**Background**

A builder of press lines equips small stamping shops, where people still carry oiled steel blanks from a stack to the die. It needs a floor-standing four-axis robot arm of the palletizing kind, which keeps its load level, and a tool that picks flat blanks up from above. The shops have ordinary fitters but no robot specialists. The builder will order 400 arms a year.

**Goals**

- Carry 15 kg at the tool flange, out to 1,520 mm from the waist axis.
- Swing that load through half a turn, at full reach, in 2 s or less.
- Serve an arc of 300° round the foot, and turn the tool at least 320° each way.
- Return to a taught point within ±0.1 mm.
- With the tool supplied, handle oiled blanks up to 3 kg, the smallest 450 × 550 mm.
- If the electricity fails, the arm stands still and the blank stays held.
- Cost no more than €12,000 to make, with the tool but without the control cabinet.

**Constraints**

- The press line's floor plate has four M16 anchors on a 320 mm square, and two 12 mm dowels 170 mm ahead of its centre and 132 mm to each side.
- The tool flange follows ISO 9409-1-63-4-M6, so that shops can fit their own tools.
- The cabinet supplies 230 V servo drives and 24 V. Compressed air is 6 bar, through 6 mm hose.
- The hall has oil mist and scale: IP54.
- Waist, shoulder and elbow need mechanical stops that hold against the drives' full torque. Parts spoiled in a full-speed crash must be replaceable with hand tools.
- No more than 200 kg with the tool, lifted by a single hook.
- The maker is a machine builder with a foundry. It can't grind gear teeth, and tooling must pay for itself within one year's output.

# The design

**What the press line asks of the arm**

1. **Load cases.** The shoulder's worst static case is the arm stretched level. Payload and wrist give 21.5 kg × 9.81 × 1.24 m = 262 N m. Forearm, crank, rods and lower arm bring that to about 460 N m, by estimated masses. The elbow needs about 150 N m. For the half turn, the arm's inertia about the waist is about 70 kg m², half of it payload. A waist torque of 490 N m then gives 7 rad/s², and 180° at 175°/s takes about 1.5 s.

**Keeping the blank level without a fifth motor**

2. **Layout.** Two 620 mm links, with offsets of 160 mm at the shoulder and 123 mm at the wrist, add up to 1,523 mm, of which the lower arm's 85° lean limit leaves 1,521. A 120 mm wrist would leave 1,518, 2 mm short. A six-axis arm would also do the work, but its two extra drives buy movements that flat blanks don't need. A levelling motor at the wrist would add a drive, a brake and cables at the far end. I use two parallelograms in series: a rear rod ties a crank at the elbow to the turret, and a front rod ties the wrist to the crank.

3. **Lever angles.** The rear lever is 287 mm long and tilts 22.5° above level. Its parallelogram then stays 27.5° from flat at both ends of the shoulder's range, 40° back and 85° forward. The shortest working lever is 287 × sin 27.5° = 132 mm. A level lever would come within 5° of flat and leave 25 mm. The elbow's 612 N m peak would then put 24 kN in the rod, against 4.6 kN now.

4. **Rods.** The front rod is loaded most when the forearm meets its upper slope stop: 612 N m / 75.5 mm = 8.1 kN. A 20 × 4 mm steel tube, 620 mm between pins, buckles at about 37 kN. Right- and left-hand M20 × 1.5 threads let a fitter level the flange by turning the rod; one turn of the front rod is 3 mm, or about 1°.

5. **Elbow drive in the elbow.** Placed at the shoulder, it would need a third rod and more pivots, whose play adds to the elbow's. In the elbow, its 7.5 kg cost the shoulder 46 N m, which it can spare.

**Four drives, and cables through the waist**

6. **Reducers.** Cycloidal units suit waist, shoulder and elbow, where low play and shock loads matter. The flange has a strain-wave unit, which fits the slim wrist. All are bought, as are the servo motors with spring-applied brakes. In each axis the reducer sets the rating, not the motor:

| Axis | Motor × ratio | Rated / peak |
|---|---|---|
| Waist | 6.4 × 115.4 = 738 N m | 490 / 1,225 N m |
| Shoulder | 6.4 × 121 = 774 N m | 600 / 1,500 N m |
| Elbow | 3.2 × 107.7 = 345 N m | 245 / 612 N m |
| Flange | 1.27 × 50 = 64 N m | 33 / 73 N m |

7. **Hollow waist.** An arc of 300° would wind an outside cable loop round the foot. The waist reducer is therefore hollow, and the motor stands 100 mm beside the axis, driving through a 22:78 gear pair. The teeth can't be ground, so the pair sits on the fast side of the reducer. Its 0.16 mm of backlash shrinks to 0.16 / 78 / 32.54 × 1,520 = 0.1 mm at the flange. On the slow side it would be 3 mm.

8. **Cables and air.** In the base the cables run as loose cores in two screened bundles, power and signal, with 545 and 350 mm free to twist. One 6 mm hose goes with them. A rotary feed-through under the flange passes air and five electric lines, so the tool can turn ±360° without winding anything up.

**Iron near the waist, aluminium beyond the elbow**

9. **Materials.** Base, turret, rod post and lower arm are ductile iron: stiff, cheap, and sound for pressed-in steel stops. Forearm, crank and wrist housing are A356-T6. Iron there would weigh about 2.6 times as much, out where the shoulder feels it most.

10. **Process.** At 400 a year, sand patterns should pay back and die-casting dies not; their prices, and that of the rod eyes' wax die, have still to be set against a year's savings. Weldments would need jigs, stress relief and many hours. Castings ask for draft from a parting, machining stock on the seats, and openings large enough to carry cores.

**Stops that can be sacrificed**

11. **Waist.** A pin under the turret, in a polyurethane sleeve, meets a 28 mm mild steel pin in the base at ±168°. Peak torque gives 1,225 / 0.157 m = 7.8 kN and about 200 MPa in the base's pin. In a crash that pin bends and must be changed. One set screw holds it. It is 103 mm long and has 105 to 108 mm of room above its socket, so it lifts out under the turret; with a socket 50 mm deep it would be 113 mm long, and the turret would have to come off first. The socket is 40 mm deep. At peak torque its mouth bears 7,800 / (28 × 40) × (4 + 6 × 55 / 40) = 85 MPa. The pin bends right through at 28³ / 6 × 345 = 1,260 N m, three times the load, which puts about 250 MPa on the mouth. The base's iron must therefore yield at no less than 320 MPa. Pin steel over about 440 MPa would crush the mouth first, so it needs an upper limit as well, which isn't in the model yet.

12. **Shoulder, elbow and forearm slope.** Polyurethane pads meet each other or cast faces. The shoulder's carry 1,500 / 0.113 m = 13.3 kN, or 28 MPa where they overlap. Two horns on the forearm's tip meet pads in the wrist before the linkage can fold flat.

**Holding oiled sheet**

13. **Tool.** Magnets would lift several thin blanks at once, so I use four 40 mm suction cups with anti-slip treads, in a pattern 319 mm long and up to 432 mm wide. At 15 m/s² a 3 kg blank pulls 45 N sideways, against 4 × 30 N. The ejector sucks without current. Aluminium tubes in slit clamps let a shop reset the pattern with a hex key. The blank bends the 25 mm boom about 1 mm, which the bellows cups take up.

**Making**

- Sand castings: each reducer's seats are cut in one set-up, and so are both ends of the lower arm and of the forearm.
- Rod eyes: investment cast, one casting tapped right- or left-handed.
- Pins, shafts, caps, sleeves: turned. Waist gears: hobbed and case hardened, with bores and faces ground.
- Sheet plates and gaskets: laser-cut, without tooling. Tool clamps: milled and slit.

**Assembly and service**

1. Set the cable tube and crash pin in the base; build the waist reducer into the turret and bolt the turret on.
2. Add waist motor, rod post, shoulder reducer and motor, then the lower arm.
3. Build the forearm with its drive on the bench; bolt it on with the crank's shaft.
4. Hang the wrist on the forearm; fit the rods, then the crank; level the flange.
5. Fit the tool, draw in the harness, clamp it with the waist at zero, and close the base.
6. Zero waist, shoulder and elbow with a 6 mm pin, and the flange with a two-pin gauge. Old waist grease leaves at a plug in the base's side.

**Check against the brief**

| Target | Verdict |
|---|---|
| 15 kg | Met on static torque: about 460 of 600 N m at the shoulder, 150 of 245 at the elbow |
| 1,520 mm reach | Met: at the 85° lean limit, 160 + 620 sin 85° + 620 + 123 = 1,521 |
| Half turn in 2 s | About 1.5 s by estimate; to be timed |
| 300° arc; tool 320° each way | Met: 330°; 360° each way |
| ±0.1 mm | To be tested; the waist gears alone have 0.1 mm of lost motion, and the reducers' share has to be worked out |
| Blanks to 3 kg, from 450 × 550 mm | Pattern fits, 359 × 472 mm over the cups; grip to be tested |
| Power failure | Arm: brakes on all axes; to be tested. Blank: missed, since suction lasts only while the air does, and a power cut can stop the compressor too. The air supply needs a receiver behind a non-return valve, sized from the ejector's consumption and the time it takes to get the blank down; both have to be worked out |
| €12,000 | Not costed: bought units and castings need quotes; served by four motors, sand castings, unground teeth and tube-built tool |
| Anchors, flange, supply | Met: 18 mm holes on the 320 mm square, 12 mm dowel holes at 170 and ±132 mm; four M6 on 63 mm, 40 mm pilot; 230 V, 24 V, 6 bar |
| IP54 | To be tested; gaskets and a grommet shut the base |
| Stops hold full torque | Steel parts do: the crash pin, stressed most, sees 200 of 345 MPa; castings and pads to be tested |
| Crash parts changed with hand tools | Waist: the crash pin, 103 mm long, lifts out in 105 mm of room, if casting tolerances are held to leave it; that its socket outlasts the pin is to be tested. Shoulder and elbow: not shown; the crash's energy has to be set against glued pads, pressed-in stops and cast faces, and whatever it spoils made to bolt on |
| 200 kg, one hook | Met by estimate: 164 kg; M16 lifting thread on the turret, placed for lifting with the tool off |

Weak spots, of which the first and last stay open:

- The front rod's bearings see 8.1 kN at the slope stop, against a static rating of about 8.8 kN. Impact comes on top: it must be worked out, and the bearings enlarged if need be.
- Waist and shoulder motors run 11 to 12% over their nominal 3,000 rev/min at full speed.
- The flange axis is limited by software only.
- The suction tool takes only 3 kg, with acceleration held to 15 m/s².
- Cable twist life is untested; it needs a test over all 330°.

The model that follows doesn't have the air receiver. That holds up its release, because a falling blank can injure someone.

design.py (build123d, millimetres) builds the pieces and their assembly, and ends with product, the parts list, where each made piece names the folder of its shop programs. Its other words: bodies: what moves as one, the first standing still; joins: how the copies of a body hold; joints: a tree, each at 0 in the pose drawn; stops: copies that meet at the end of a range; loops: pins that close a linkage; couples: gears, screws, belts and cables; order: each copy with the way it comes from, and how far; show: about six seconds of the product at work; stands: false if it is held, hung or bolted down; mounted: what a wall, door or bench holds; yearly: how many are made in a year; spec: the ratings, loads, sizes and flows of such a product; drives: what moves each axis; tools: tool points with their payload; unit: two parts of one bought reducer or screw; harnesses: wires and cables with their ends, holds and runs, cut to length. Part 1 of 4:

FILE: design.py
"""Four-axis press-tending robot, 15 kg at 1520 mm, with its suction tool."""
import functools
from math import asin, atan2, cos, degrees, dist, pi, radians, sin, tan
from typing import NamedTuple

from build123d import *


class Holes(NamedTuple):
    """Like holes in one face. way: where the face looks; level: its place on that axis; spots: the other two coordinates."""
    way: str
    level: float
    spots: list
    d: float
    depth: float
    kind: str = "drill"  # drill, tap, ream, bore (H7) or pocket
    through: bool = False
    sink: tuple = (0, 0)  # counterbore: diameter, depth
    lead: float = 0  # chamfer at the mouth
    pitch: float = 0  # if the thread isn't coarse
    turn: float = 0  # of the face, about z
    point: float = 140  # of the drill


class Flat(NamedTuple):
    """A milled face: the stock over it is taken off inside the outline."""
    way: str
    level: float
    outline: list
    stock: float


class Reducer(NamedTuple):
    """Two-stage cycloidal reducer; heights count from the output face."""
    od: float
    body: float
    hub: float
    bore: float
    flange: tuple
    length: float
    crank_r: float
    sun_r: float
    lobes: int
    case_spots: list
    case_screw: float
    hub_spots: list
    hub_screw: float


class Motor(NamedTuple):
    """Servo motor; stator, brake and encoder end at these heights over the flange."""
    frame: float
    pilot: float
    pcd: float
    screw: float
    flange: float
    shaft: float
    shaft_length: float
    key: float
    stator: float
    brake: float
    encoder: float
    socket: float


class Turned(NamedTuple):
    """A round piece from z = start upward: steps of (diameter, z where the step ends), outside and inside."""
    start: float
    outside: list
    inside: list = []
    lead: float = 0.5
    nose: tuple = ()  # a long lead-in at the top, in place of the chamfer: how much a side, angle


class Clamp(NamedTuple):
    """A slit tube clamp: a bore along y at the origin, and a second one along x."""
    outline: list
    wide: float
    bore: Holes
    socket: Holes
    lug_screw: Holes
    ear_screw: Holes
    relief: float  # x of the cut across a blind socket, which frees its mouth to close


class Stop(NamedTuple):
    """A steel stop: a shank that is pressed into this socket, a collar, and a milled head."""
    socket: Holes
    head: list
    high: float


class Circlip(NamedTuple):
    """A ring for a bore, and its groove."""
    groove: float
    slot: float
    thick: float
    wide: float


class Socket(NamedTuple):
    """A panel socket: its place and turn on the plate, the lengths of its screw pitch and cut-out, its contacts across and along."""
    at: tuple
    turn: float
    pitch: float
    cut: float
    contacts: tuple
    male: bool


def polar(r, angle, centre=(0, 0)):
    return centre[0] + r * cos(radians(angle)), centre[1] + r * sin(radians(angle))


def beside(r, angle, left, centre=(0, 0)):
    """The point that lies r along a ray, and this far to the left of it."""
    return polar(left, angle + 90, polar(r, angle, centre))


def ring(r, count, first=0, centre=(0, 0)):
    return [polar(r, first + 360 * k / count, centre) for k in range(count)]


def corners(u, v, centre=(0, 0)):
    return [(centre[0] + a * u, centre[1] + b * v) for a, b in ((1, 1), (-1, 1), (-1, -1), (1, -1))]


def oblong(u0, v0, u1, v1, r):
    """Outlines are belts laid anticlockwise round circles (u, v, radius); a negative radius is a hollow."""
    return [(u0 + r, v0 + r, r), (u1 - r, v0 + r, r), (u1 - r, v1 - r, r), (u0 + r, v1 - r, r)]


def rounded(*points):
    """The outline of an anticlockwise polygon whose corners (u, v, radius) are rounded."""
    circles = []
    for before, (u, v, r), after in zip(points[-1:] + points[:-1], points, points[1:] + points[:1]):
        into, out = atan2(v - before[1], u - before[0]), atan2(after[1] - v, after[0] - u)
        turn = (out - into + pi) % (2 * pi) - pi
        r = r if turn > 0 else -r
        circles.append((*polar(r / cos(turn / 2), degrees(into + turn / 2) + 90, (u, v)), r))
    return circles


def stop_lug(angle, side, points, centre=(0, 0)):
    """The outline of a stop whose face is parallel to a ray, and whose back lies to that side; points: along the ray, back from it, corner radius."""
    return rounded(*[(*beside(r, angle, side * back, centre), corner) for r, back, corner in points][::side])


# Axes. Every link has x forward and y across the arm; the rods are on the -y side.
SHOULDER = (160, 380)  # height of the axis
LOWER_ARM = 620
FOREARM = 620
WRIST_REACH = 123
FLANGE_DROP = 95
REAR_LEVER = (-265, 110)
FRONT_LEVER = (125, 120)
WAIST_ANGLE = 75  # from the base's front
LEAN = 23  # lower arm from upright
DIP = 25  # forearm under level
TOOL_ANGLE = -33
WAIST_RANGE, LEAN_RANGE, ELBOW_RANGE, FLANGE_RANGE = (-165, 165), (-40, 85), (-70, 100), (-360, 360)  # the elbow counts from square
CENTRE = [(0, 0)]

# Foundry and fasteners
DRAFT = 1.5
STOCK = 3
CAST_EDGE = 1  # the smallest round on a pattern's edge
PITCH = {3: 0.5, 4: 0.7, 5: 0.8, 6: 1, 8: 1.25, 10: 1.5, 12: 1.75, 16: 2}
CLEAR = {3: 3.4, 4: 4.5, 5: 5.5, 6: 6.6, 8: 9, 10: 11, 12: 13.5}
CAP_HEAD = {3: (5.5, 2.5), 4: (7, 3), 5: (8.5, 4), 6: (10, 5), 8: (13, 6), 10: (16, 8), 12: (18, 10)}  # ISO 4762: head, key
COUNTERSINK = {3: 6.72, 6: 13.44}  # ISO 10642
CORD, GLAND = 2, (1.55, 2.7)  # O-rings, and their grooves: depth, width
SEAL_WASHER, SEAL_WASHER_LIP = (8, 10, 1), (6.7, 0.15)  # bonded seal for an M6 cap screw: the steel ring; the lip's bore, and how far it stands out
G18, G18_PITCH = 9.73, 0.907  # ISO 228 G1/8
SLIP = 0.04  # play of a pilot, off the shaft
PRESS = 0.04  # s6 in H7
ZERO_PIN = 6  # each axis is zeroed with a pin in two H7 holes, one on each side of the joint
PAD, WRIST_PAD = (28, 18, 8), (50, 18, 8)  # polyurethane cushions of the stops

# Bought drives
WAIST_GEAR = Reducer(222, 182, 152, 60, (31, 51), 60, 57, 43, 51, ring(102, 8, 12.5), 10, [polar(59, a + b) for a in (0, 120, 240) for b in (-22, 0, 22)], 10)
SHOULDER_GEAR = Reducer(183, 150, 126, 24, (20, 40), 58, 42, 10.5, 39, ring(83.5, 16, 11.25), 8,
                        [polar(r, a + k * b) for a in (0, 120, 240) for r, b in ((46, 19), (31, 28)) for k in (-1, 0, 1)], 8)
ELBOW_GEAR = Reducer(133, 112, 94, 20, (20, 38), 52, 30, 8, 39, ring(61.5, 16, 11.25), 5, [polar(34, a + b) for a in (0, 120, 240) for b in (-26, 0, 26)], 8)
BIG_MOTOR = Motor(100, 95, 115, 8, 12, 22, 45, 6, 150, 205, 243, 27)
ELBOW_MOTOR = Motor(80, 70, 90, 6, 9, 19, 35, 6, 108, 146, 174, 21)
WRIST_MOTOR = Motor(60, 50, 70, 4, 7, 14, 30, 5, 74, 106, 130, 21)
SEALS = {"Tube": (55, 78, 8), "Shoulder": (35, 52, 7), "Elbow": (30, 47, 7), "Pivot": (22, 40, 7)}
SLEEVE_BEARING = (65, 85, 10)
ENCODER_PLUG, INSERT_BACK = 17, -14
ECCENTRIC, HUB_THREAD, HUB_NOSE, MOTOR_SPIGOT = 1, 19, 16, 3
MODULE, PINION_TEETH, WHEEL_TEETH, BACKLASH = 2, 22, 78, 0.08
WAIST_RATIO, SHOULDER_RATIO, ELBOW_RATIO, WRIST_RATIO = 32.54, 121, 107.66, 50

# Base
FOOT, FOOT_THICK, FOOT_WEB = 370, 23, 14
DRUM_R, DRUM_TOP, DRUM_DRAFT, WELL_R = 146, 172, 3.5, 117
DECK, DECK_UNDER, ROOM_R = 124, 102, 132
BOX_BACK, BOX_WIDE, BOX_TOP, BOX_WALL = -266, 250, 122, 10
BOX_ROOM = oblong(-104, 21, 104, DECK_UNDER - 2, 12)
STOP_R, STOP_ANGLE = 157, -83
CRASH_ANGLE, CRASH_PIN_TOP = STOP_ANGLE + 180, DRUM_TOP - 1
CRASH_BOSS = [(*beside(r, CRASH_ANGLE, left), 27) for r, left in ((120, -14), (STOP_R, -7), (STOP_R, 7), (120, 14))]
CRASH_SOCKET = Holes("+Z", 108, [polar(STOP_R, CRASH_ANGLE)], 28, 40, "bore", lead=1)  # no deeper, or the pin can't be lifted out under the turret
CRASH_PIN_TAP = Holes("+X", STOP_R + 26, [(0, 80)], 8, 13, "tap", True, turn=CRASH_ANGLE)
BASE_SOLE = Flat("-Z", 0, oblong(BOX_BACK - 16, -FOOT / 2 - 10, FOOT / 2 + 10, FOOT / 2 + 10, 26), STOCK)
BASE_BACK = Flat("-X", BOX_BACK, oblong(-BOX_WIDE / 2 - 12, -12, BOX_WIDE / 2 + 12, BOX_TOP + 12, 26), 5.5)
ANCHOR_HOLES = Holes("-Z", 0, corners(160, 160), 18, FOOT_THICK + 2, through=True)
ANCHOR_SEATS = Holes("+Z", FOOT_THICK + 2, ANCHOR_HOLES.spots, 32, 2, "pocket")
FOOT_DOWELS = Holes("-Z", 0, [(170, 132), (170, -132)], 12, FOOT_THICK + 2, "ream", True, lead=0.5)
JACK_HOLES = Holes("-Z", 0, corners(142, 173.5), 10, FOOT_THICK + 2, "tap", True)
DECK_SEAT = Holes("+Z", DECK + 4, CENTRE, WAIST_GEAR.hub, 4, "bore", lead=0.5)
TUBE_SEAT = Holes("+Z", DECK, CENTRE, 78, 4, "bore", lead=0.5)
LINER_COLLAR = (62, 3)  # it lies trapped under the cable tube's flange
LINER_SEAT = Holes("+Z", DECK - TUBE_SEAT.depth, CENTRE, LINER_COLLAR[0] + 1, LINER_COLLAR[1] + 0.2, "pocket")
DECK_MOUTH = Holes("-Z", DECK_UNDER, CENTRE, 56, DECK - DECK_UNDER - 4, "pocket", True, lead=3)
DECK_SCREWS = Holes("-Z", DECK_UNDER, WAIST_GEAR.hub_spots, CLEAR[10], DECK - DECK_UNDER, through=True, sink=(20, 2))
DRAINS = [Holes("+X", 139, [(0, DECK_SEAT.level + 3)], 8, 28, turn=a, point=118) for a in (0, 120, 240)]  # from the open well round the reducer to the outside
SUMP_R, SUMP_ANGLE, SUMP_LEVEL, SUMP_SEAL = 62, -80, (DECK + DECK_UNDER) / 2, 13  # the waist's old grease leaves through carrier and deck
SUMP = Holes("+Z", DECK, [polar(SUMP_R, SUMP_ANGLE)], 7, DECK - SUMP_LEVEL - 1, sink=(SUMP_SEAL, GLAND[0]))
SUMP_TAP = Holes("+X", 140, [(0, SUMP_LEVEL)], 10, 11, "tap", pitch=1, turn=SUMP_ANGLE, point=118)
SUMP_WAY = SUMP_TAP._replace(d=9, depth=SUMP_TAP.level - SUMP_R + 5, kind="drill")
BASE_ZERO = Holes("+Z", DRUM_TOP, [polar(125, 45)], ZERO_PIN, 10, "ream", lead=0.5)
FLOOR_D, FLOOR_THICK, GLIDE_THICK = 300, 2, 2
FLOOR_SEAT = Holes("-Z", 0, CENTRE, FLOOR_D + 1, 6.5, "pocket")
FLOOR_TAPS = Holes("-Z", FLOOR_SEAT.depth, ring(144, 16, 11.25), 4, 9, "tap")
BOX_TAPS = Holes("-X", BOX_BACK, [(y, z) for z in (10, 111) for y in (-108, -36, 36, 108)], 5, 12, "tap")
GASKET, GASKET_SQUEEZE, GASKET_WIDE = 2, 0.4, 5.5
GASKET_SEAT = Flat("-X", BOX_BACK + GASKET - GASKET_SQUEEZE, [(y, z, r + GASKET_WIDE + 0.2) for y, z, r in BOX_ROOM], GASKET - GASKET_SQUEEZE)
FLOOR_GASKET_SEAT = Holes("-Z", FLOOR_SEAT.depth, CENTRE, 2 * (ROOM_R + GASKET_WIDE + 0.2), GASKET - GASKET_SQUEEZE, "pocket")

# Cable clamps: a saddle squeezes a split rubber bush round the bundle
SADDLE_PITCH, SADDLE_BORE, SADDLE, BUSH = 38, 26, (51, 14, 31), (18, 27)
SADDLE_OUTLINE = rounded((-SADDLE[0] / 2, 0, 1), (-SADDLE_BORE / 2, 0, 1), (-SADDLE_BORE / 2, SADDLE_BORE, SADDLE_BORE / 2 - 0.5), (SADDLE_BORE / 2, SADDLE_BORE, SADDLE_BORE / 2 - 0.5),
                         (SADDLE_BORE / 2, 0, 1), (SADDLE[0] / 2, 0, 1), (SADDLE[0] / 2, SADDLE[2], 1), (-SADDLE[0] / 2, SADDLE[2], 1))
SADDLE_SCREWS = Holes("+Z", SADDLE[2], ring(SADDLE_PITCH / 2, 2), CLEAR[5], SADDLE[2], through=True, sink=(9.5, 5))
# Under the deck, on bare seats, each of the two runs has a cushioned clip that takes the strain and a clamp that earths its braid
DECK_RUNS = {"Power": (1, 13), "Signal": (-1, 6.5)}  # side, bundle
DECK_CLIPS, DECK_CLIP_RAY = {"clip": 20, "screen clamp": 52}, (77, 118)  # their screws lie so far beside a ray of this length and angle
DECK_CLIP_SEATS = Holes("-Z", DECK_UNDER, [beside(DECK_CLIP_RAY[0] + 7, s * DECK_CLIP_RAY[1], s * left) for left in DECK_CLIPS.values() for s in (1, -1)], 30, 2, "pocket")
DECK_CLIP_TAPS = Holes("-Z", DECK_UNDER + DECK_CLIP_SEATS.depth, [beside(DECK_CLIP_RAY[0], s * DECK_CLIP_RAY[1], s * left) for left in DECK_CLIPS.values() for s in (1, -1)], 5, 10, "tap")

# Turret
PLATE_R, PLATE_TOP, PLATE_UNDER, SKIRT_R = 172, 232, 216, 135
TURRET_SOLE = DECK + WAIST_GEAR.flange[1]
PAD_TOP, WALL = 246, 14
WALL_OUTLINE = [(-140, 228, 10), (156, 228, 10), (*SHOULDER, 98), (213, 0, 480), (-138, 316, 12)]
WALL_WINDOW = rounded((-92, 215, 6), (47, 215, 6), (47, 352, 22), (0, 360, 50), (-92, 295, 20))
POST_PAD = oblong(-152, 220, -91, 340, 8)
DOG_R, DOG_OUTLINE = 177, rounded((-2, 169, 8), (42, 169, 8), (126, 224, 4), (-58, 224, 4))
WAIST_MOTOR_AT, WAIST_MOTOR_TURN = polar(MODULE * (PINION_TEETH + WHEEL_TEETH) / 2, 125), 105  # so turned, its screw holes keep clear of the seats on the waist axis
SHOULDER_FACE, SHOULDER_MOTOR_FACE = -50, 70
SHOULDER_SEAT = SHOULDER_FACE + SHOULDER_GEAR.flange[1]
SHOULDER_BACK = 36
BUFFER_R, BUFFER_RAYS, BUFFER_TOP, SHOULDER_OVERRUN = 113, (161, -10), -33, 1  # on these rays a pad on the wall meets a pad on the arm, so many degrees beyond the range
FRONT_STOP = stop_lug(BUFFER_RAYS[1], -1, [(97, PAD[2], 1), (129, PAD[2], 2), (129, 32, 5), (86, 50, 3)], SHOULDER)
FRONT_STOP_TOP = Flat("-Y", BUFFER_TOP, [(SHOULDER[0] + x, SHOULDER[1] - 44, 26) for x in (75, 125)], STOCK)  # faced, since the lower arm swings over it
FRONT_STOP_EAR = stop_lug(BUFFER_RAYS[1], -1, [(80, PAD[2] + 1, 1), (128, PAD[2] + 1, 2), (128, 32, 5), (40, 100, 3)], SHOULDER)
POST_BACK, PIN_FACE = -40, -76
NEAR_SADDLE, FAR_SADDLE = (-15, -120), (20, 148)
TURRET_FACE = Flat("-Z", TURRET_SOLE, [(0, 0, PLATE_R + 6)], 8)
CHAMBER_ROOF = 217
WAIST_SEAT = Holes("-Z", TURRET_SOLE, CENTRE, WAIST_GEAR.body, 11, "bore", lead=1)
SLEEVE_SEAT = Holes("-Z", CHAMBER_ROOF, CENTRE, SLEEVE_BEARING[1], SLEEVE_BEARING[2] + 0.3, "bore", lead=0.5)  # the upper bearing floats
TUBE_SEAL_SEAT = Holes("-Z", CHAMBER_ROOF + SLEEVE_SEAT.depth, CENTRE, 78, 8.7, "bore", lead=0.5)
TUBE_MOUTH = Holes("-Z", TUBE_SEAL_SEAT.level + TUBE_SEAL_SEAT.depth, CENTRE, 60, 5, "pocket")
GROMMET_SEAT = Holes("-Z", TUBE_MOUTH.level + TUBE_MOUTH.depth, CENTRE, 50, 10, "pocket", True)
GROMMET_BORE, GROMMET_LIP = 25, 2
WAIST_TAPS = Holes("-Z", TURRET_SOLE, WAIST_GEAR.case_spots, 10, 18, "tap")
STOP_SOCKET = Holes("-Z", TURRET_SOLE, [polar(STOP_R, STOP_ANGLE)], 20, 40, "bore", lead=0.5)
STOP_SLEEVE = (36, 20)
TURRET_ZERO = Holes("-Z", TURRET_SOLE, BASE_ZERO.spots, ZERO_PIN, 22, "ream", True)
TURRET_ZERO_WAY = Holes("+Z", PLATE_TOP + 2, BASE_ZERO.spots, 10, PLATE_TOP + 2 - TURRET_SOLE - TURRET_ZERO.depth)
MOTOR_PADS = [Flat("+Z", PAD_TOP, oblong(*box, 26), 6) for box in ((-150, 21, -30, 172), (-84, 28, 12, 172))]
SADDLE_PADS = [Flat("+Z", PAD_TOP, [(x - 34, y, 26), (x + 14, y, 26)], 6) for x, y in (NEAR_SADDLE, FAR_SADDLE)]
WAIST_PILOT = Holes("+Z", PAD_TOP, [WAIST_MOTOR_AT], BIG_MOTOR.pilot, MOTOR_SPIGOT + GLAND[0], "bore")  # an O-ring lies under the spigot
PINION_ROOM = Holes("+Z", PAD_TOP - WAIST_PILOT.depth, [WAIST_MOTOR_AT], 54, 52.5, "pocket")
WAIST_MOTOR_TAPS = Holes("+Z", PAD_TOP, ring(BIG_MOTOR.pcd / 2, 4, WAIST_MOTOR_TURN - 45, WAIST_MOTOR_AT), 8, 15, "tap")
TURRET_SADDLE_TAPS = Holes("+Z", PAD_TOP, [(x + s * SADDLE_PITCH / 2, y) for x, y in (NEAR_SADDLE, FAR_SADDLE) for s in (-1, 1)], 5, 11, "tap")
WAIST_GREASE = Holes("-Z", CHAMBER_ROOF, [(30, -70), (-62, -44)], 10, PLATE_TOP + 4 - CHAMBER_ROOF, "tap", True, pitch=1)
SHOULDER_RECESS = Holes("-Y", -WALL, [SHOULDER], SHOULDER_GEAR.od + 3, WALL + SHOULDER_SEAT, "pocket")
SHOULDER_BORE = Holes("-Y", SHOULDER_SEAT, [SHOULDER], SHOULDER_GEAR.body, 32, "bore", lead=1)
SHOULDER_THROAT = Holes("-Y", SHOULDER_SEAT + SHOULDER_BORE.depth, [SHOULDER], 47, 28, "bore", True)  # the motor's seat is centred on it
ARCH_TAP = Holes("-Y", -WALL, [(-40, 352)], 8, 17, "tap")  # for a user's cable clamp
SHOULDER_TAPS = Holes("-Y", SHOULDER_SEAT, [(SHOULDER[0] + u, SHOULDER[1] + v) for u, v in SHOULDER_GEAR.case_spots], 8, 17, "tap")
REAR_STOP_HEAD, STOP_COLLAR = 28, (40, 2)
REAR_STOP_AT = beside(BUFFER_R, BUFFER_RAYS[0], PAD[2] + REAR_STOP_HEAD / 2, SHOULDER)
REAR_STOP_SEAT = Holes("-Y", -WALL, [REAR_STOP_AT], STOP_COLLAR[0] + 1, STOP_COLLAR[1], "pocket")
REAR_STOP_SOCKET = Holes("-Y", REAR_STOP_SEAT.depth - WALL, [REAR_STOP_AT], 28, SHOULDER_BACK + WALL - REAR_STOP_SEAT.depth, "bore", True, lead=0.5)
SHOULDER_ZERO_R = 110
SHOULDER_ZERO = Holes("-Y", -WALL, [polar(SHOULDER_ZERO_R, 90, SHOULDER)], ZERO_PIN, 2 * WALL, "ream", True)
POST_SEAT = Flat("-Y", POST_BACK, oblong(-182, 283, -60, 355, 26), STOCK)
POST_SPOTS = [(-134, 328), (-108, 328), (-139, 298), (-121, 298), (-103, 298)]
POST_DOWEL_SPOTS, POST_DOWEL, DOWEL_OVER = [(-137, 313), (-105, 313)], (10, 40), 0.01  # ISO 8734, m6 in H7
POST_TAPS = Holes("-Y", POST_BACK, POST_SPOTS, 8, 16, "tap")
POST_DOWEL_SEATS = Holes("-Y", POST_BACK, POST_DOWEL_SPOTS, POST_DOWEL[0], POST_DOWEL[1] / 2 + 1, "ream", lead=0.5)
SHOULDER_MOTOR_PAD = Flat("+Y", SHOULDER_MOTOR_FACE, [(*SHOULDER, 80)], STOCK)
SHOULDER_PILOT = Holes("+Y", SHOULDER_MOTOR_FACE, [SHOULDER], BIG_MOTOR.pilot, 4, "bore", lead=0.5)
SHOULDER_SEAL_SEAT = Holes("+Y", SHOULDER_MOTOR_FACE - 4, [SHOULDER], 52, 16, "bore", lead=1)
SHOULDER_MOTOR_TAPS = Holes("+Y", SHOULDER_MOTOR_FACE, ring(BIG_MOTOR.pcd / 2, 4, 45, SHOULDER), 8, 15, "tap")
SHOULDER_GREASE = Holes("-Y", SHOULDER_SEAT + 32, ring(66, 2, 90, SHOULDER), 10, SHOULDER_BACK - SHOULDER_SEAT - 32, "tap", True, pitch=1)
LIFT_AT, LIFT_BOSS = (128, 6), (50, 40)  # for an eye bolt DIN 580 M16, which is taken out before work
LIFT_TAP = Holes("+Z", 496, [LIFT_AT], 16, 30, "tap", sink=(36, 2))  # over the centre of mass with the tool off, the arm straight ahead, leaning 40 degrees, and the forearm hanging

# Rod pins, eyes and rods
PIN_FLANGE, PIN_THICK, PIN_SUNK, PIN_PCD, PIN_D, PIN_SHOULDER = 42, 9, 7, 30, 17, 22
EYE_BEARING, EYE_FLOOR = (PIN_D, 40, 17.5), 9.5  # 3203-2RS, and where it seats
EYE_R, EYE_WIDE, EYE_SHANK, EYE_LONG, EYE_HEIGHT = 25, 24, 28, 72, 23
ROD_D, ROD_BORE, ROD_START, ROD_THREAD, ROD_PITCH = 20, 12, 45, 48, 1.5
ROD_NUT = (30, 18)  # ISO 8673 M20x1.5: flats, height
ROD_PLANE = PIN_FACE + PIN_SUNK - EYE_HEIGHT
PIN_TOP, PIN_CAP_HIGH = EYE_HEIGHT + EYE_FLOOR - 0.3, 9
PIN_TAPS = Holes("-Z", 0, ring(PIN_PCD / 2, 6, 30), 5, PIN_THICK, "tap", True)
PIN_END_TAP = Holes("+Z", PIN_TOP, CENTRE, 6, 12, "tap")
EYE_BORE = Holes("-Z", -EYE_WIDE / 2, CENTRE, EYE_BEARING[1], EYE_WIDE / 2 + EYE_FLOOR, "bore", lead=0.5)
EYE_END, EYE_HOLE = Flat("+X", EYE_LONG, [(0, 0, EYE_SHANK)], 1), 31.6
EYE_TAP = Holes("+X", EYE_LONG, CENTRE, ROD_D, 33, "tap", pitch=ROD_PITCH)
EYE_CLIP = Circlip(42.5, 1.85, 1.75, 3.9)  # DIN 472 40
EYE_CLIP_AT = EYE_FLOOR - EYE_BEARING[2] - EYE_CLIP.slot / 2

# Rod post
POST_PIN = (SHOULDER[0] + REAR_LEVER[0], SHOULDER[1] + REAR_LEVER[1])
POST_OUTLINE = [(-145, 293, 7), (-98, 293, 7), (*POST_PIN, 29), (-51, 380, 100)]
POST_SLOT = [(-122, 364, 11), (-112, 452, 9)]
POST_PARTING = -58
POST_FACE = Flat("+Y", POST_BACK, oblong(-166, 272, -66, 530, 26), STOCK)
POST_SCREWS = Holes("-Y", PIN_FACE, POST_SPOTS, CLEAR[8], POST_BACK - PIN_FACE, through=True, sink=(14, 9))
POST_DOWELS = Holes("-Y", PIN_FACE, POST_DOWEL_SPOTS, POST_DOWEL[0], POST_BACK - PIN_FACE, "ream", True, lead=0.5)
POST_PIN_SEAT = Holes("-Y", PIN_FACE, [POST_PIN], PIN_FLANGE, PIN_SUNK, "bore", lead=0.5)
POST_PIN_SCREWS = Holes("+Y", POST_BACK, ring(PIN_PCD / 2, 6, 30, POST_PIN), CLEAR[5], POST_BACK - PIN_FACE - PIN_SUNK, through=True, sink=(9.5, 7))

# Lower arm
ARM_OUT, ARM_PARTING, ARM_IN, ARM_WALL = -105, -66, -35, 8
ARM_OUTLINE = [(0, 0, 85), (225, -337, -300), (430, -537, -500), (LOWER_ARM, 0, 66)]
HUB_RECESS, HUB_FLOOR = [(0, 0, 72), (48, 6, 61)], -72
ELBOW_RECESS, ELBOW_FLOOR = [(LOWER_ARM - 18, 2, 49), (LOWER_ARM, 0, 53)], -60
ELBOW_FACE = -39
ARM_LUG_FOOT, ARM_LUG_TOP = ARM_IN - 7, -16  # a pad on each of its ends meets one of the shoulder's stops
ARM_LUG_RAYS = [ray - 90 + lean + s * SHOULDER_OVERRUN for ray, lean, s in zip(BUFFER_RAYS, LEAN_RANGE, (-1, 1))]
ARM_LUG = rounded(*[corner for r, way in ((BUFFER_R - PAD[0] / 2 - 1, 1), (BUFFER_R + PAD[0] / 2 + 2, -1))
                    for corner in [(*beside(r, ARM_LUG_RAYS[0], -PAD[2]), 2), (*polar(r + 4, sum(ARM_LUG_RAYS) / 2), 100), (*beside(r, ARM_LUG_RAYS[1], PAD[2]), 2)][::way]])
ARM_ZERO = Holes("+Y", ARM_LUG_TOP, [(SHOULDER_ZERO_R, 0)], ZERO_PIN, 10, "ream", lead=0.5)
ELBOW_ZERO_R, ELBOW_ZERO_ANGLE = 84, -75
ARM_ELBOW_ZERO = Holes("+Y", ARM_IN, [polar(ELBOW_ZERO_R, ELBOW_ZERO_ANGLE - 90, (LOWER_ARM, 0))], ZERO_PIN, ARM_WALL, "ream", True, lead=0.5)
ARM_PADS, ARM_PAD_HOLES = (157, 353), (0, 33)
HUB_SADDLE = 82
PORT, GUARD, GUARD_PITCH = (62, 28), (92, 40, 4), 78
CONDUIT_BACK, CONDUIT_NOTCH = -24, SADDLE[0] / 2 + 3.5  # a saddle lies in the plate's open side
CONDUIT_OUTLINE = rounded((-GUARD[0] / 2, CONDUIT_BACK, 12), (GUARD[0] / 2, CONDUIT_BACK, 12), (GUARD[0] / 2, GUARD[1] / 2, 12), (CONDUIT_NOTCH, GUARD[1] / 2, 1), (CONDUIT_NOTCH, -SADDLE_BORE / 2, 4.2),
                          (-CONDUIT_NOTCH, -SADDLE_BORE / 2, 4.2), (-CONDUIT_NOTCH, GUARD[1] / 2, 1), (-GUARD[0] / 2, GUARD[1] / 2, 12))
CONDUIT_SCREWS = Holes("+Z", SADDLE[1], ring(GUARD_PITCH / 2, 2), CLEAR[4], SADDLE[1], through=True, sink=(8, SADDLE[1] - GUARD[2]))
CONDUIT_TAPS = Holes("-Y", CONDUIT_BACK, ring(SADDLE_PITCH / 2, 2, 0, (0, SADDLE[1] / 2)), 5, -CONDUIT_BACK - SADDLE_BORE / 2, "tap", True)
ARM_PORT, ARM_PORT_TOP, ARM_PORT_DEEP = (385, ARM_PARTING), 75, 16
ELBOW_STOP_R, ELBOW_STOP_ANGLE, ELBOW_WEDGE, ELBOW_STOP_TOP, ELBOW_OVERRUN = 94, 173, 12, -7, 3  # a wedge with a pad on each flank stops the elbow both ways
ELBOW_STOP_AT = polar(ELBOW_STOP_R, ELBOW_STOP_ANGLE, (LOWER_ARM, 0))
HUB_SEAT = Holes("+Y", SHOULDER_FACE + 4, CENTRE, SHOULDER_GEAR.hub, 4, "bore", lead=0.5)
HUB_SCREWS = Holes("-Y", HUB_FLOOR, SHOULDER_GEAR.hub_spots, CLEAR[8], SHOULDER_FACE - HUB_FLOOR, through=True, sink=(14, 7))
HUB_PLUG = Holes("-Y", HUB_FLOOR, [(-38, 0)], 10, SHOULDER_FACE - HUB_FLOOR, "tap", True, pitch=1)  # a jacking screw here lifts the arm off its pilot
ELBOW_SEAT = Holes("+Y", ARM_IN, [(LOWER_ARM, 0)], ELBOW_GEAR.hub, ARM_IN - ELBOW_FACE, "bore", lead=0.5)
STUB_SEAT = Holes("-Y", ELBOW_FLOOR, [(LOWER_ARM, 0)], 88, 3, "bore", lead=0.5)
STUB_FOOT = ELBOW_FLOOR + STUB_SEAT.depth
ELBOW_SCREWS = Holes("+Y", ELBOW_FACE, [(LOWER_ARM + u, v) for u, v in ELBOW_GEAR.hub_spots], CLEAR[8], ELBOW_FACE - STUB_FOOT, through=True)
ARM_PAD_TAPS = Holes("-Y", ARM_OUT - 2, [(x, z) for x in ARM_PADS for z in ARM_PAD_HOLES], 6, ARM_WALL + 2, "tap", True)
ARM_CLAMP_HOLES = Holes("+Y", ARM_IN, ARM_PAD_TAPS.spots, 6, ARM_WALL, through=True)  # for the clamping screws while it is milled
HUB_SADDLE_TAPS = Holes("+Y", SHOULDER_FACE + 4, [(HUB_SADDLE, 6 + s * SADDLE_PITCH / 2) for s in (-1, 1)], 5, SHOULDER_FACE + 4 - HUB_FLOOR, "tap", True)
ELBOW_STOP_SEAT = Holes("+Y", ARM_IN, [ELBOW_STOP_AT], STOP_COLLAR[0] + 1, STOP_COLLAR[1], "pocket")
ELBOW_STOP_SOCKET = Holes("+Y", ARM_IN - ELBOW_STOP_SEAT.depth, [ELBOW_STOP_AT], 22, 30, "ream", True, lead=0.5)
ELBOW_CLAMP_HOLE = Holes("+Y", ARM_IN, [(LOWER_ARM - 57, 0)], 5, ARM_IN - ELBOW_FLOOR, through=True)  # the same, at the elbow
ARM_PORT_TAPS = Holes("+Z", ARM_PORT_TOP, ring(GUARD_PITCH / 2, 2, 0, ARM_PORT), 4, 13, "tap", True)

# Forearm: rows of x, near side, far side, underside, top
FOREARM_ROWS = [(25, -28, 35, -56, 66), (60, -28, 35, -39, 69), (105, -28, 35, -23, 71), (165, -28, 34, -13, 71), (240, -28, 33, -8, 70), (320, -28, 32, -8, 66),
                (400, -28, 31, -10, 59), (480, -28, 30, -16, 49), (550, -28, 29, -23, 39), (616, -28, 28, -29, 30)]
FOREARM_WALL, FOREARM_EDGE, ELBOW_HUB_R, ELBOW_BACK, TIP_R, TIP_HALF = 6, 10, 74, 38, 32, 30
ELBOW_FLANGE, ELBOW_MOTOR_FACE = ELBOW_FACE + ELBOW_GEAR.flange[1], 64
FOREARM_PORTS, PORT_FACE = [(190, 30), (455, 19)], 37
FOREARM_CLIP, FOREARM_CLIP_ANGLE = (530, 2), 40
BRACKET_ANGLE, BRACKET_SCREWS, BRACKET_PITCH, BRACKET_TOP, BRACKET_WIDE = 110, 62, 24, 108, 52
WRIST_SHAFT_D, ELBOW_CHAMBER, ELBOW_BOSS = 22, 26, 46
ELBOW_FLANGE_FACE = Holes("-Y", ELBOW_FLANGE - STOCK, CENTRE, ELBOW_GEAR.od + 3, STOCK, "pocket")
ELBOW_BORE = Holes("-Y", ELBOW_FLANGE, CENTRE, ELBOW_GEAR.body, 18, "bore", lead=1)
WHEEL_ROOM = Holes("-Y", ELBOW_FLANGE + ELBOW_BORE.depth, CENTRE, ELBOW_GEAR.body - 1, ELBOW_CHAMBER - ELBOW_FLANGE - ELBOW_BORE.depth, "pocket")  # clear of the spur wheels' teeth
ELBOW_THROAT = Holes("-Y", ELBOW_CHAMBER, CENTRE, 43, 20, "bore", True)  # the motor's seat is centred on it
ELBOW_TAPS = Holes("-Y", ELBOW_FLANGE, ELBOW_GEAR.case_spots, 5, 14, "tap")
FOREARM_ZERO = Holes("-Y", ELBOW_FLANGE - STOCK + 1, [polar(ELBOW_ZERO_R, ELBOW_ZERO_ANGLE)], ZERO_PIN, 24, "ream", True)
FOLDED_RAY, OPEN_RAY = (ELBOW_STOP_ANGLE + 90 - limit - s * (ELBOW_OVERRUN + ELBOW_WEDGE) for limit, s in zip(ELBOW_RANGE, (-1, 1)))  # the faces that meet the elbow stop
FOLDED_NOTCH = stop_lug(FOLDED_RAY, -1, [(40, -4, 3), (112, -4, 3), (112, 50, 3), (40, 50, 3)])
FOLDED_LUG = stop_lug(FOLDED_RAY, 1, [(60, 0, 2), (116, 0, 10), (150, 30, 2), (60, 30, 2)])
OPEN_LUG = stop_lug(OPEN_RAY, -1, [(79, 0, 1), (110, 0, 2), (110, 14, 6), (72, 38, 4)])
OPEN_ROOT = stop_lug(OPEN_RAY, -1, [(60, 1, 2), (100, 1, 2), (100, 18, 2), (45, 52, 2)])
ELBOW_LUGS, FOREARM_SOLID = (-27, 28), 125  # the lugs' sides; the cable way begins beyond them
# Two horns on the tip meet pads in the wrist at these slopes of the forearm, 43 and 26 degrees short of the front rod's dead centres.
SLOPE_STOPS, WRIST_PAD_ANGLES, WRIST_PAD_R = (-93, 18), (0, -60), 35
HORN, HORN_WIDE = [(0, 0, 1), (53, 0, 1.5), (53, 12, 4), (5, 30, 1)], WRIST_PAD[0] + 2
TIP_FACES = [Flat(way, s * TIP_HALF, [(FOREARM, 0, TIP_R + 4)], STOCK) for way, s in (("-Y", -1), ("+Y", 1))]
TIP_BORE = Holes("-Y", -TIP_HALF, [(FOREARM, 0)], WRIST_SHAFT_D, 2 * TIP_HALF, "ream", True, lead=1)
ELBOW_MOTOR_PAD = Flat("+Y", ELBOW_MOTOR_FACE, [(0, 0, 58)], STOCK)
ELBOW_PILOT = Holes("+Y", ELBOW_MOTOR_FACE, CENTRE, ELBOW_MOTOR.pilot, 4, "bore", lead=0.5)
ELBOW_SEAL_SEAT = Holes("+Y", ELBOW_MOTOR_FACE - 4, CENTRE, 47, 14, "bore", lead=1)
ELBOW_MOTOR_TAPS = Holes("+Y", ELBOW_MOTOR_FACE, ring(ELBOW_MOTOR.pcd / 2, 4, 45), 6, 14, "tap")
ELBOW_GREASE = Holes("+Y", ELBOW_BOSS, ring(47.5, 2, 90), 10, ELBOW_BOSS - ELBOW_CHAMBER, "tap", True, pitch=1)
TIE_LUG = Holes("+Y", 15, [(525, -26)], CLEAR[5], 30, through=True)  # takes a cable tie, and a clamping screw while it is milled
PORT_FACES = [Flat("+Y", PORT_FACE, [(x - 36, z, 26), (x + 36, z, 26)], STOCK) for x, z in FOREARM_PORTS]
PORT_TAPS = Holes("+Y", PORT_FACE, [p for port in FOREARM_PORTS for p in ring(GUARD_PITCH / 2, 2, 0, port)], 4, 14, "tap", True)
FOREARM_CLIP_TAP = Holes("+Y", PORT_FACE + 6, [FOREARM_CLIP], 5, 11, "tap")
BRACKET_TAPS = Holes("+Y", ELBOW_BACK, [polar(BRACKET_PITCH / 2, BRACKET_ANGLE + s * 90, polar(BRACKET_SCREWS, BRACKET_ANGLE)) for s in (-1, 1)], 5, 11, "tap")

# Crank and the pivots' bearings
TAPER_BORE = 17  # bore
TAPER_OD = 40  # outside diameter
TAPER_T = 13.25  # width in all, back to back
TAPER_B = 12  # width of the inner ring
TAPER_CW = 11  # width of the outer ring
TAPER_RI = 1  # inner ring: corner radius at the back, smallest
TAPER_RO = 1.0  # outer ring: corner radius at the back, smallest
TAPER_ROLLER = 5.4  # roller diameter, middle
TAPER_N = 14  # rollers
TAPER_ANGLE = 13.134  # outer raceway from the axis
TAPER_LEAN = 11.054  # roller axis from the shaft's axis
TAPER_APEX = -66.056  # height where the cones meet
TAPER_S = 74.325  # from there to the roller's middle
TAPER = (TAPER_BORE, TAPER_OD, TAPER_T)  # ISO 355 30203
CAP_D, CAP_THICK, CAP_SPIGOT, CAP_PCD, SHIM = 58, 3.5, 8.5, 49, 0.5
CAP_CROWN = (38, CAP_THICK + 1.5)
CRANK_OUT, CRANK_IN, CRANK_NOSE = -130, -108, -77
CRANK_PARTING = (CRANK_OUT + CRANK_IN) / 2
CRANK_OUTLINE = [(*REAR_LEVER, 26), (-75, -50, -42), (0, 0, 42), (140, 45, -48), (*FRONT_LEVER, 26), (-85, 762, -648)]
CRANK_POCKETS = [rounded((-234, 119, 7), (-234, 83, 7), (-48, -2, 14), (-10, 40, 14), (-10, 107, 12), (-115, 101, 400)),
                 rounded((15, 110, 10), (15, 38, 10), (45, 20, 10), (103, 112, 8), (96, 128, 6))]
CRANK_WINDOWS = [rounded((-133, 94, 11), (-133, 62, 11), (-55, 22, 10), (-22, 56, 10), (-22, 94, 9)),
                 rounded((26, 101, 7), (26, 55, 7), (44, 46, 7), (93, 116, 10))]
CRANK_PINS = [REAR_LEVER, FRONT_LEVER]
CRANK_CAP_SEAT = Holes("-Y", CRANK_OUT, CENTRE, CAP_D + 1, CAP_THICK, "pocket")
CRANK_FLOOR = CRANK_NOSE - 2
CRANK_BORE = Holes("-Y", CRANK_OUT + CAP_THICK, CENTRE, TAPER[1], CRANK_FLOOR - CRANK_OUT - CAP_THICK, "bore", lead=0.5)
CRANK_SHOULDER = CRANK_FLOOR - SEALS["Pivot"][2] - 0.5
CRANK_CLIP = EYE_CLIP  # between the two bearings, which stand back to back
CRANK_CLIP_AT = CRANK_SHOULDER - TAPER[2] - CRANK_CLIP.thick / 2
CRANK_MOUTH = Holes("+Y", CRANK_NOSE, CENTRE, 27, 3, "pocket", True)
CRANK_CAP_TAPS = Holes("-Y", CRANK_BORE.level, ring(CAP_PCD / 2, 4), 3, 8, "tap")
CRANK_PIN_SEATS = Holes("+Y", CRANK_IN, CRANK_PINS, PIN_FLANGE, PIN_SUNK, "bore", lead=0.5)
CRANK_PIN_SCREWS = Holes("-Y", CRANK_OUT, [p for pin in CRANK_PINS for p in ring(PIN_PCD / 2, 6, 30, pin)], CLEAR[5], CRANK_IN - CRANK_OUT - PIN_SUNK, through=True, sink=(9.5, 7))
STUB_THICK = 10
STUB_SCREWS = Holes("+Z", STUB_THICK, ELBOW_GEAR.hub_spots, CLEAR[8], STUB_THICK, through=True)

# Wrist
J4_AT = (WRIST_REACH, 0)
CHEEK_IN, CHEEK_OUT, BARREL_R, NECK_R, BARREL_TOP, NECK_FOOT = 33, 62, 53, 48, -2, -60
NEAR_CHEEK = [(0, 0, 37), (42, 12, 60), (88, 16, 63), (*FRONT_LEVER, 27), (18, 112, -76)]
FAR_CHEEK = [(0, 0, 37), (42, 12, 60), (WRIST_REACH, -25, 22)]
CHEEK_WINDOW = rounded((46, 2, 8), (70, -13, 22), (108, 0, 30), (116, 56, 8), (84, 22, 60))
CHEEK_POCKET = rounded((32, 4, 9), (60, -27, 30), (122, -12, 44), (134, 96, 8), (108, 84, 8), (84, 34, 70))
WEB_FOOT = [polar(r, WRIST_PAD_ANGLES[1], polar(PAD[2], WRIST_PAD_ANGLES[1] + 90)) for r in (WRIST_PAD_R, WRIST_PAD_R + PAD[1] + 2)]
WEB_OUTLINE = rounded((*WEB_FOOT[0], 1), (*WEB_FOOT[1], 3), (100, -43, 3), (100, -PAD[2], 3), (WRIST_PAD_R, -PAD[2], 1), (*polar(WRIST_PAD_R + 1, -30), 20))
PIVOT_FACES = [Flat(way, s * (CHEEK_OUT + 1), [(0, 0, 36)], 2) for way, s in (("-Y", -1), ("+Y", 1))]
PIVOT_BORES = [Holes(face.way, face.level, CENTRE, TAPER[1], CHEEK_OUT + 1 - CHEEK_IN, "bore", True, lead=0.5) for face in PIVOT_FACES]
PIVOT_TAPS = [Holes(face.way, face.level, ring(CAP_PCD / 2, 4), 3, 8, "tap") for face in PIVOT_FACES]
HORN_PIN_SEAT = Holes("-Y", PIN_FACE, [FRONT_LEVER], PIN_FLANGE, PIN_SUNK, "bore", lead=0.5)
HORN_PIN_SCREWS = Holes("+Y", -CHEEK_IN, ring(PIN_PCD / 2, 6, 30, FRONT_LEVER), CLEAR[5], -CHEEK_IN - PIN_FACE - PIN_SUNK, through=True, sink=(9.5, 9))
STAY_SPOTS, WRIST_CLIP = ring(7, 2, 0, (WRIST_REACH, -25)), (88, -2)
FAR_CHEEK_TAPS = Holes("+Y", CHEEK_OUT, [*STAY_SPOTS, WRIST_CLIP], 5, 12, "tap")
NECK_FACE = Flat("-Z", NECK_FOOT, [(*J4_AT, BARREL_R)], STOCK + 1)
BARREL_BORE = Holes("-Z", NECK_FOOT, [J4_AT], 77, BARREL_TOP - NECK_FOOT + 3, "bore", lead=0.5)
BARREL_ZERO = Holes("+X", WRIST_REACH + BARREL_R, [(0, -16)], ZERO_PIN, 7, "ream")  # a gauge with two pins lines the flange's hole up with it
BARREL_TAP = Holes("+Z", BARREL_TOP, [polar(45, -25, J4_AT)], 5, 10, "tap")  # for a user's cable clamp
NECK_PCD, NECK_RING, WAVE_BODY, WAVE_SEAT, WAVE_FLANGE, WAVE_OUTPUT, WAVE_HUB = 85, 94, 70, -66, 10, -79, 56  # strain wave unit 20
NECK_TAPS = Holes("-Z", NECK_FOOT, ring(NECK_PCD / 2, 8, 22.5, J4_AT), 4, 11, "tap")
SLEEVE_SCREWS = Holes("-Z", WAVE_SEAT, ring(NECK_PCD / 2, 8, 22.5), CLEAR[4], NECK_FOOT - WAVE_SEAT, through=True)
WRIST_MOTOR_TAPS = Holes("+Z", 0, ring(WRIST_MOTOR.pcd / 2, 4, 45), 4, 11, "tap")

# Tool flange: ISO 9409-1-63-4-M6
FLANGE_D, FLANGE_THICK, FLANGE_PCD, FLANGE_PILOT, SPIGOT = 80, FLANGE_DROP + WAVE_OUTPUT, 63, (40, 6), 5
FLANGE_TAPS = Holes("-Z", 0, ring(FLANGE_PCD / 2, 4, 45), 6, FLANGE_THICK, "tap", True)
FLANGE_DOWEL = Holes("-Z", 0, [(-FLANGE_PCD / 2, 0)], 6, 8, "ream", lead=0.3)
DIAMOND_HEAD, DIAMOND_LAND, DIAMOND_WAIST, DIAMOND_SHANK = (FLANGE_DOWEL.d - 0.02, 6), 1, 4, 6  # beside a pilot the dowel is a diamond pin, which floats 0.06 each way along the radius
FLANGE_SCREWS = Holes("-Z", FLANGE_PILOT[1], ring(14.5, 8, 22.5), CLEAR[5], FLANGE_THICK - FLANGE_PILOT[1], through=True, sink=(9.5, 5))
FLANGE_ZERO = Holes("+X", FLANGE_D / 2, [(0, 7)], ZERO_PIN, 7, "ream")

# Suction tool: heights count from the flange's face
UNION_HIGH, UNION_D, UNION_TURN = 40, 104, 22.5  # the feed-through repeats the flange's face, turned by this angle
BOOM_D, BOOM_WALL, BOOM_Z, SPINE_X, SPINE = 25, 2.5, -62, 463, (-240, 295)
BLOCK = (76, 72, 44)
BRANCH_D, BRANCH_WALL, BRANCH_DROP = 20, 2, 25
LONG_REACH, LONG_Y, SHORT_REACH, SHORT_Y = 203, 216, 116, 120
STEM_D, STEM, CUP_D, CUP_HIGH = 16, (-30, 22), 40, 22

SLIT, SAW, TUBE_PLAY, LUG = 2, 100, 0.1, 9
BLOCK_OUTLINE = oblong(-BLOCK[0] / 2, -BLOCK[1] / 2, BLOCK[0] / 2, BLOCK[1] / 2, 4)
BLOCK_BORE = Holes("+X", BLOCK[0] / 2, CENTRE, BOOM_D + TUBE_PLAY, BLOCK[0], "bore", True, lead=0.5)
BLOCK_SCREWS = Holes("-Z", -BLOCK[2] / 2, FLANGE_TAPS.spots, CLEAR[6], BLOCK[2], through=True, sink=(11, 26))  # their heads bear above the slit
BLOCK_DOWEL = Holes("+Z", BLOCK[2] / 2, FLANGE_DOWEL.spots, FLANGE_DOWEL.d, DIAMOND_SHANK, "ream", lead=0.3)
BOOM_SCREWS = Holes("-Z", -BLOCK[2] / 2, ring(8, 2, 0, (0, 26)), CLEAR[6], BLOCK[2] / 2 - 1, sink=(11, 7))  # these alone close the slit
BOOM_TAPS = Holes("-Z", -SLIT / 2, BOOM_SCREWS.spots, 6, 18, "tap")
EJECTOR, EJECTOR_AT, EJECTOR_SOCKET = (84, 18, 28), (16, -20), (20, 0, -21)
EJECTOR_TAPS = Holes("-Y", -BLOCK[1] / 2, [(-10, -13), (10, -13)], 4, 9, "tap")
MANIFOLD, MANIFOLD_X, TEE_UNDER = (44, 20, 14), -46, -25

MANIFOLD_TAPS = Holes("-Z", TEE_UNDER, [(MANIFOLD_X + 17, s * 5) for s in (-1, 1)], 4, 7, "tap")


def tube_clamp(body, wide, d, socket_d, socket_z, socket, ear, relief=0):
    """body: the outline's corners on from the ring; socket: from and to; ear: its screw."""
    r, tip = d / 2 + 5, d / 2 + 17
    lug = rounded((r - 9, -LUG, 1), (tip, -LUG, 2), (tip, LUG, 2), (r - 9, LUG, 1))[1:3]
    hollow = ((r + 6.5) ** 2 - (LUG + 6) ** 2) ** 0.5
    outline = [(hollow, -LUG - 6, -6), *lug, (hollow, LUG + 6, -6), (0, 0, r), *body]
    return Clamp(outline, wide, Holes("-Y", -wide / 2, CENTRE, d + TUBE_PLAY, wide, "bore", True, lead=0.5),
                 Holes("-X", socket[0], [(0, socket_z)], socket_d + TUBE_PLAY, socket[1] - socket[0], "bore", socket[1] > 0, lead=0.5),
                 Holes("+Z", LUG, [(tip - 7, 0)], 5, 2 * LUG, "tap", True, (CLEAR[5], LUG)),
                 Holes("-Y", -wide / 2, [ear], 5, wide, "tap", True, (CLEAR[5], wide / 2)), relief)


TEE = tube_clamp([(-45, 23.5, -6), (-56, 24, 4), (-68, 24, 4), (-68, TEE_UNDER + 4, 4), (-2, TEE_UNDER + 14, 14)], 34, BOOM_D, BOOM_D, 0, (-72, -16), (-62, 20), -46)
CROSS = tube_clamp([(-12.5, -43, 5), (7.5, -43, 5)], 28, BOOM_D, BRANCH_D, -BRANCH_DROP, (-17.5, 14), (-2.5, -41))
HOLDER = tube_clamp([(-11, 20, -6), (-22, 20, 4), (-30, 20, 4), (-30, -10, 4), (0, -10, 4)], 28, STEM_D, BRANCH_D, 0, (-34, -10.5), (-26.5, 17), -16)
BOOM = (-BLOCK[0] / 2, SPINE_X - 17)
LONG_BRANCH, SHORT_BRANCH = (-20, LONG_REACH - 11), (-15, SHORT_REACH - 11)
MANIFOLD_PORTS, ELBOW_MOUTH = (-12, 4), (22, 13)
UNION_AIR_IN, UNION_SIGNAL_IN = ((62, 16, -4), (1, 0, 1)), ((-42, 42, -16), (-1, 1, 0))  # mouth, way out
UNION_AIR_OUT, UNION_SIGNAL_OUT = ((-56, 0, -34), (-1, 0, 0)), ((38, -38, -34), (1, -1, 0))

ROD_PIN = Turned(0, [(PIN_FLANGE - SLIP, PIN_THICK), (PIN_SHOULDER, EYE_HEIGHT + EYE_FLOOR - EYE_BEARING[2]), (PIN_D, PIN_TOP)])
PIN_CAP = Turned(0, [(PIN_SHOULDER, 2), (30, PIN_CAP_HIGH)], [(CLEAR[6], PIN_CAP_HIGH)])
ROD = Turned(ROD_START, [(ROD_D, LOWER_ARM - ROD_START)], [(ROD_BORE, LOWER_ARM - ROD_START)], 1)
STUB_SHOULDER = STUB_FOOT - CRANK_SHOULDER
STUB_NUT = STUB_SHOULDER + 2 * TAPER[2] + CRANK_CLIP.thick
STUB_RELIEF, STUB_THREAD, LOCKNUT = (15.4, 56, 58), (TAPER[0], 1), (28, 8.7)
CRANK_SPACER = 2 * (TAPER_T - TAPER_B) + CRANK_CLIP.thick  # faced to suit at fitting, for 0.03 of preload
BEARING_SPACER = Turned(0, [(22, CRANK_SPACER)], [(TAPER[0] + 0.2, CRANK_SPACER)], 0.3)
CRANK_SHAFT = Turned(0, [(STUB_SEAT.d - SLIP, STUB_THICK), (SEALS["Pivot"][0], STUB_SHOULDER), (TAPER[0], 68.5)])
PIVOT_CAP = Turned(-CAP_SPIGOT, [(TAPER[1] - SLIP, 0), (CAP_D, CAP_THICK), CAP_CROWN], [(33, 0), (0, CAP_CROWN[1])])
CAP_SCREWS = Holes("+Z", CAP_THICK, ring(CAP_PCD / 2, 4), CLEAR[3], CAP_THICK, through=True, lead=(COUNTERSINK[3] - CLEAR[3]) / 2)
PIVOT_BEARING = CHEEK_OUT + 1 - CAP_SPIGOT - SHIM
WRIST_SHAFT = Turned(1 - PIVOT_BEARING, [(TAPER[0] + 0.02, TAPER[2] - PIVOT_BEARING), (WRIST_SHAFT_D, -TIP_HALF - 2), (26, -TIP_HALF),
                                         (WRIST_SHAFT_D + PRESS, PIVOT_BEARING - TAPER[2]), (TAPER[0] + 0.02, PIVOT_BEARING - 1)])  # journals n6; the seat, s6, is pressed in up to its collar
TUBE_TOP, TUBE_BORE, TUBE_LAND = TUBE_MOUTH.level + 2, 48, 20
CABLE_TUBE = Turned(DECK - TUBE_SEAT.depth, [(TUBE_SEAT.d - SLIP, DECK), (SEALS["Tube"][0], TUBE_TOP)], [(TUBE_BORE, TUBE_TOP)], nose=(1.9, 22))  # lead-in and hard, ground land: DIN 3760
LINER_FOOT, LINER_BORE = 72, 43  # it reaches down into the base, and keeps the harness on the axis
LINER = Turned(LINER_FOOT, [(DECK_MOUTH.d - 0.5, CABLE_TUBE.start - LINER_COLLAR[1]), (LINER_COLLAR[0], CABLE_TUBE.start), (TUBE_BORE + 0.1, TUBE_TOP - 1)], [(LINER_BORE, TUBE_TOP - 1)])
LINER_BELL = [(26.5, 0), (24, 2.5), (22.3, 6.5), (21.5, 12)]  # radius, height over its foot
STOP_PIN = Turned(-STOP_SLEEVE[1] - 3, [(STOP_SOCKET.d + 4, -STOP_SLEEVE[1]), (STOP_SOCKET.d + PRESS, STOP_SOCKET.depth)], [(6.8, STOP_SOCKET.depth)], 1)
STOP_PIN_TAP = Holes("-Z", STOP_PIN.start, CENTRE, 8, 14, "tap", True)  # for a puller; the bore lets the air out of the socket
CRASH_PIN = Turned(-CRASH_SOCKET.depth, [(CRASH_SOCKET.d - 2 * SLIP, CRASH_PIN_TOP - CRASH_SOCKET.level)], lead=1)
REAR_STOP = Stop(REAR_STOP_SOCKET, rounded(*[(*p, 2) for p in corners(REAR_STOP_HEAD / 2, REAR_STOP_HEAD / 2)]), REAR_STOP_SOCKET.level - BUFFER_TOP)
ELBOW_STOP = Stop(ELBOW_STOP_SOCKET, rounded(*[(*beside(ELBOW_STOP_R + along, side * ELBOW_WEDGE, -side * PAD[2], (-ELBOW_STOP_R, 0)), 2) for along, side in corners(PAD[0] / 2, 1)]),
                  ELBOW_STOP_TOP - ELBOW_STOP_SOCKET.level)
WHEEL_FOOT, WHEEL_WIDE, WHEEL_BORE, SHAFT_SHOULDER = 201, 14, 70, 4
PINION = Turned(0, [(MODULE * (PINION_TEETH + 2), WHEEL_WIDE + 2), (36, PAD_TOP - SHAFT_SHOULDER - WHEEL_FOOT + 1)], [(BIG_MOTOR.shaft, PAD_TOP - SHAFT_SHOULDER - WHEEL_FOOT + 1)])
WHEEL = Turned(0, [(MODULE * (WHEEL_TEETH + 2), WHEEL_WIDE)], [(WHEEL_BORE, WHEEL_WIDE)])
WHEEL_SCREWS = Holes("+Z", WHEEL_WIDE, ring(43, 6), CLEAR[5], WHEEL_WIDE, through=True, sink=(9.5, 8))
KEY_PROUD = 2.8  # DIN 6885 hub keyway, 6 wide
WRIST_CASE_RING, WRIST_MOTOR_RING = 71, 53  # bores of the O-rings that shut the wrist's grease chamber, one in each end of the sleeve
MOTOR_SLEEVE = Turned(WAVE_SEAT, [(NECK_RING, NECK_FOOT), (BARREL_BORE.d - SLIP, 0)], [(WAVE_BODY + 2 * GLAND[1], WAVE_SEAT + GLAND[0]), (WAVE_BODY, -35), (WRIST_MOTOR.pilot, 0)])
SLEEVE_GROOVE = [WRIST_MOTOR_RING + CORD + s * GLAND[1] for s in (-1, 1)]
TOOL_FLANGE = Turned(0, [(FLANGE_D, FLANGE_THICK - 2), (WAVE_HUB, FLANGE_THICK), (20 - SLIP, FLANGE_THICK + 3)], [FLANGE_PILOT, (0, FLANGE_THICK + 3)])
CUP_STEM = Turned(STEM[0], [(STEM_D, STEM[1])], [(8.8, STEM[1])])
STEM_THREAD = 10

# Sheet pieces: the middle line of the bent strip in y and z
BRACKET_THICK, STAY_THICK = 3, 6
BRACKET_PATH = [(1.5, 56), (1.5, BRACKET_TOP - 1.5), (59, BRACKET_TOP - 1.5)]
BRACKET_CLIP, BRACKET_CLIP_ANGLE = (-8, 50), -25
STAY, STAY_PIN = (32, -15, -123), -FLANGE_DROP - 16

# Connector plate and battery board
PLATE, PLATE_MID = (236, 118, 6), 60.5
POWER_SOCKET, SIGNAL_SOCKET = Socket((-48, 74), 90, 103, 86, (3, 8), True), Socket((33, PLATE_MID), 0, 70, 52, (6, 4), False)  # heavy-duty sizes 16B and 6B
SOCKET_WIDE, SOCKET_GAUGE, SOCKET_CUT = 43, 32, 35
AIR_AT, BATTERY_AT, BATTERY_PITCH, BATTERY_LEAD, BATTERY_BUSH = (-86, 36), (80, 56), 70, (80, 30), 9
EARTH_AT, EARTH_BAR, EARTH_PITCH, EARTH_WAYS = (-32, 36), (70, 10, 14), 60, (7, 7)  # terminals, and their pitch; the bar's seat is masked when the plate is painted
EARTH_SEAT = Holes("-Z", DECK_UNDER, [(-98, 0)], 26, 2, "pocket")  # under the deck, bare
EARTH_TAP = Holes("-Z", DECK_UNDER + EARTH_SEAT.depth, EARTH_SEAT.spots, 5, 8, "tap")
BOARD, BOARD_AT, BOARD_HOLES, STANDOFF = (48, 56, 1.6), (77, 65), (20, 24), 8
SOCKET_SPOTS = corners(POWER_SOCKET.pitch / 2, SOCKET_GAUGE / 2, POWER_SOCKET.at) + corners(SOCKET_GAUGE / 2, SIGNAL_SOCKET.pitch / 2, SIGNAL_SOCKET.at)
PLATE_TAPS = [Holes("+Z", PLATE[2], SOCKET_SPOTS + ring(BATTERY_PITCH / 2, 2, 90, BATTERY_AT) + ring(EARTH_PITCH / 2, 2, 0, EARTH_AT), 4, PLATE[2], "tap", True),
              Holes("+Z", PLATE[2], corners(*BOARD_HOLES, BOARD_AT), 3, PLATE[2], "tap", True),
              Holes("+Z", PLATE[2], [AIR_AT], 14, PLATE[2], "tap", True, pitch=1)]
PLATE_HOLES = [Holes("+Z", PLATE[2], BOX_TAPS.spots, CLEAR[5], PLATE[2], through=True), Holes("+Z", PLATE[2], [BATTERY_LEAD], BATTERY_BUSH, PLATE[2], through=True)]


WAYS = {"+X": (1, 0, 0), "-X": (-1, 0, 0), "+Y": (0, 1, 0), "-Y": (0, -1, 0), "+Z": (0, 0, 1), "-Z": (0, 0, -1)}
UP, DOWN = (Align.CENTER, Align.CENTER, Align.MIN), (Align.CENTER, Align.CENTER, Align.MAX)


def spot(way, level, u=0, v=0):
    return Vector({"X": (level, u, v), "Y": (u, level, v), "Z": (u, v, level)}[way[-1]])


def facing(way, level, u=0, v=0):
    """A place on a face, with z out of it."""
    return Plane(spot(way, level, u, v), x_dir=(0, 1, 0) if way[1] == "X" else (1, 0, 0), z_dir=WAYS[way]).location


def outward(way):
    return 1 if way[0] == "+" else -1
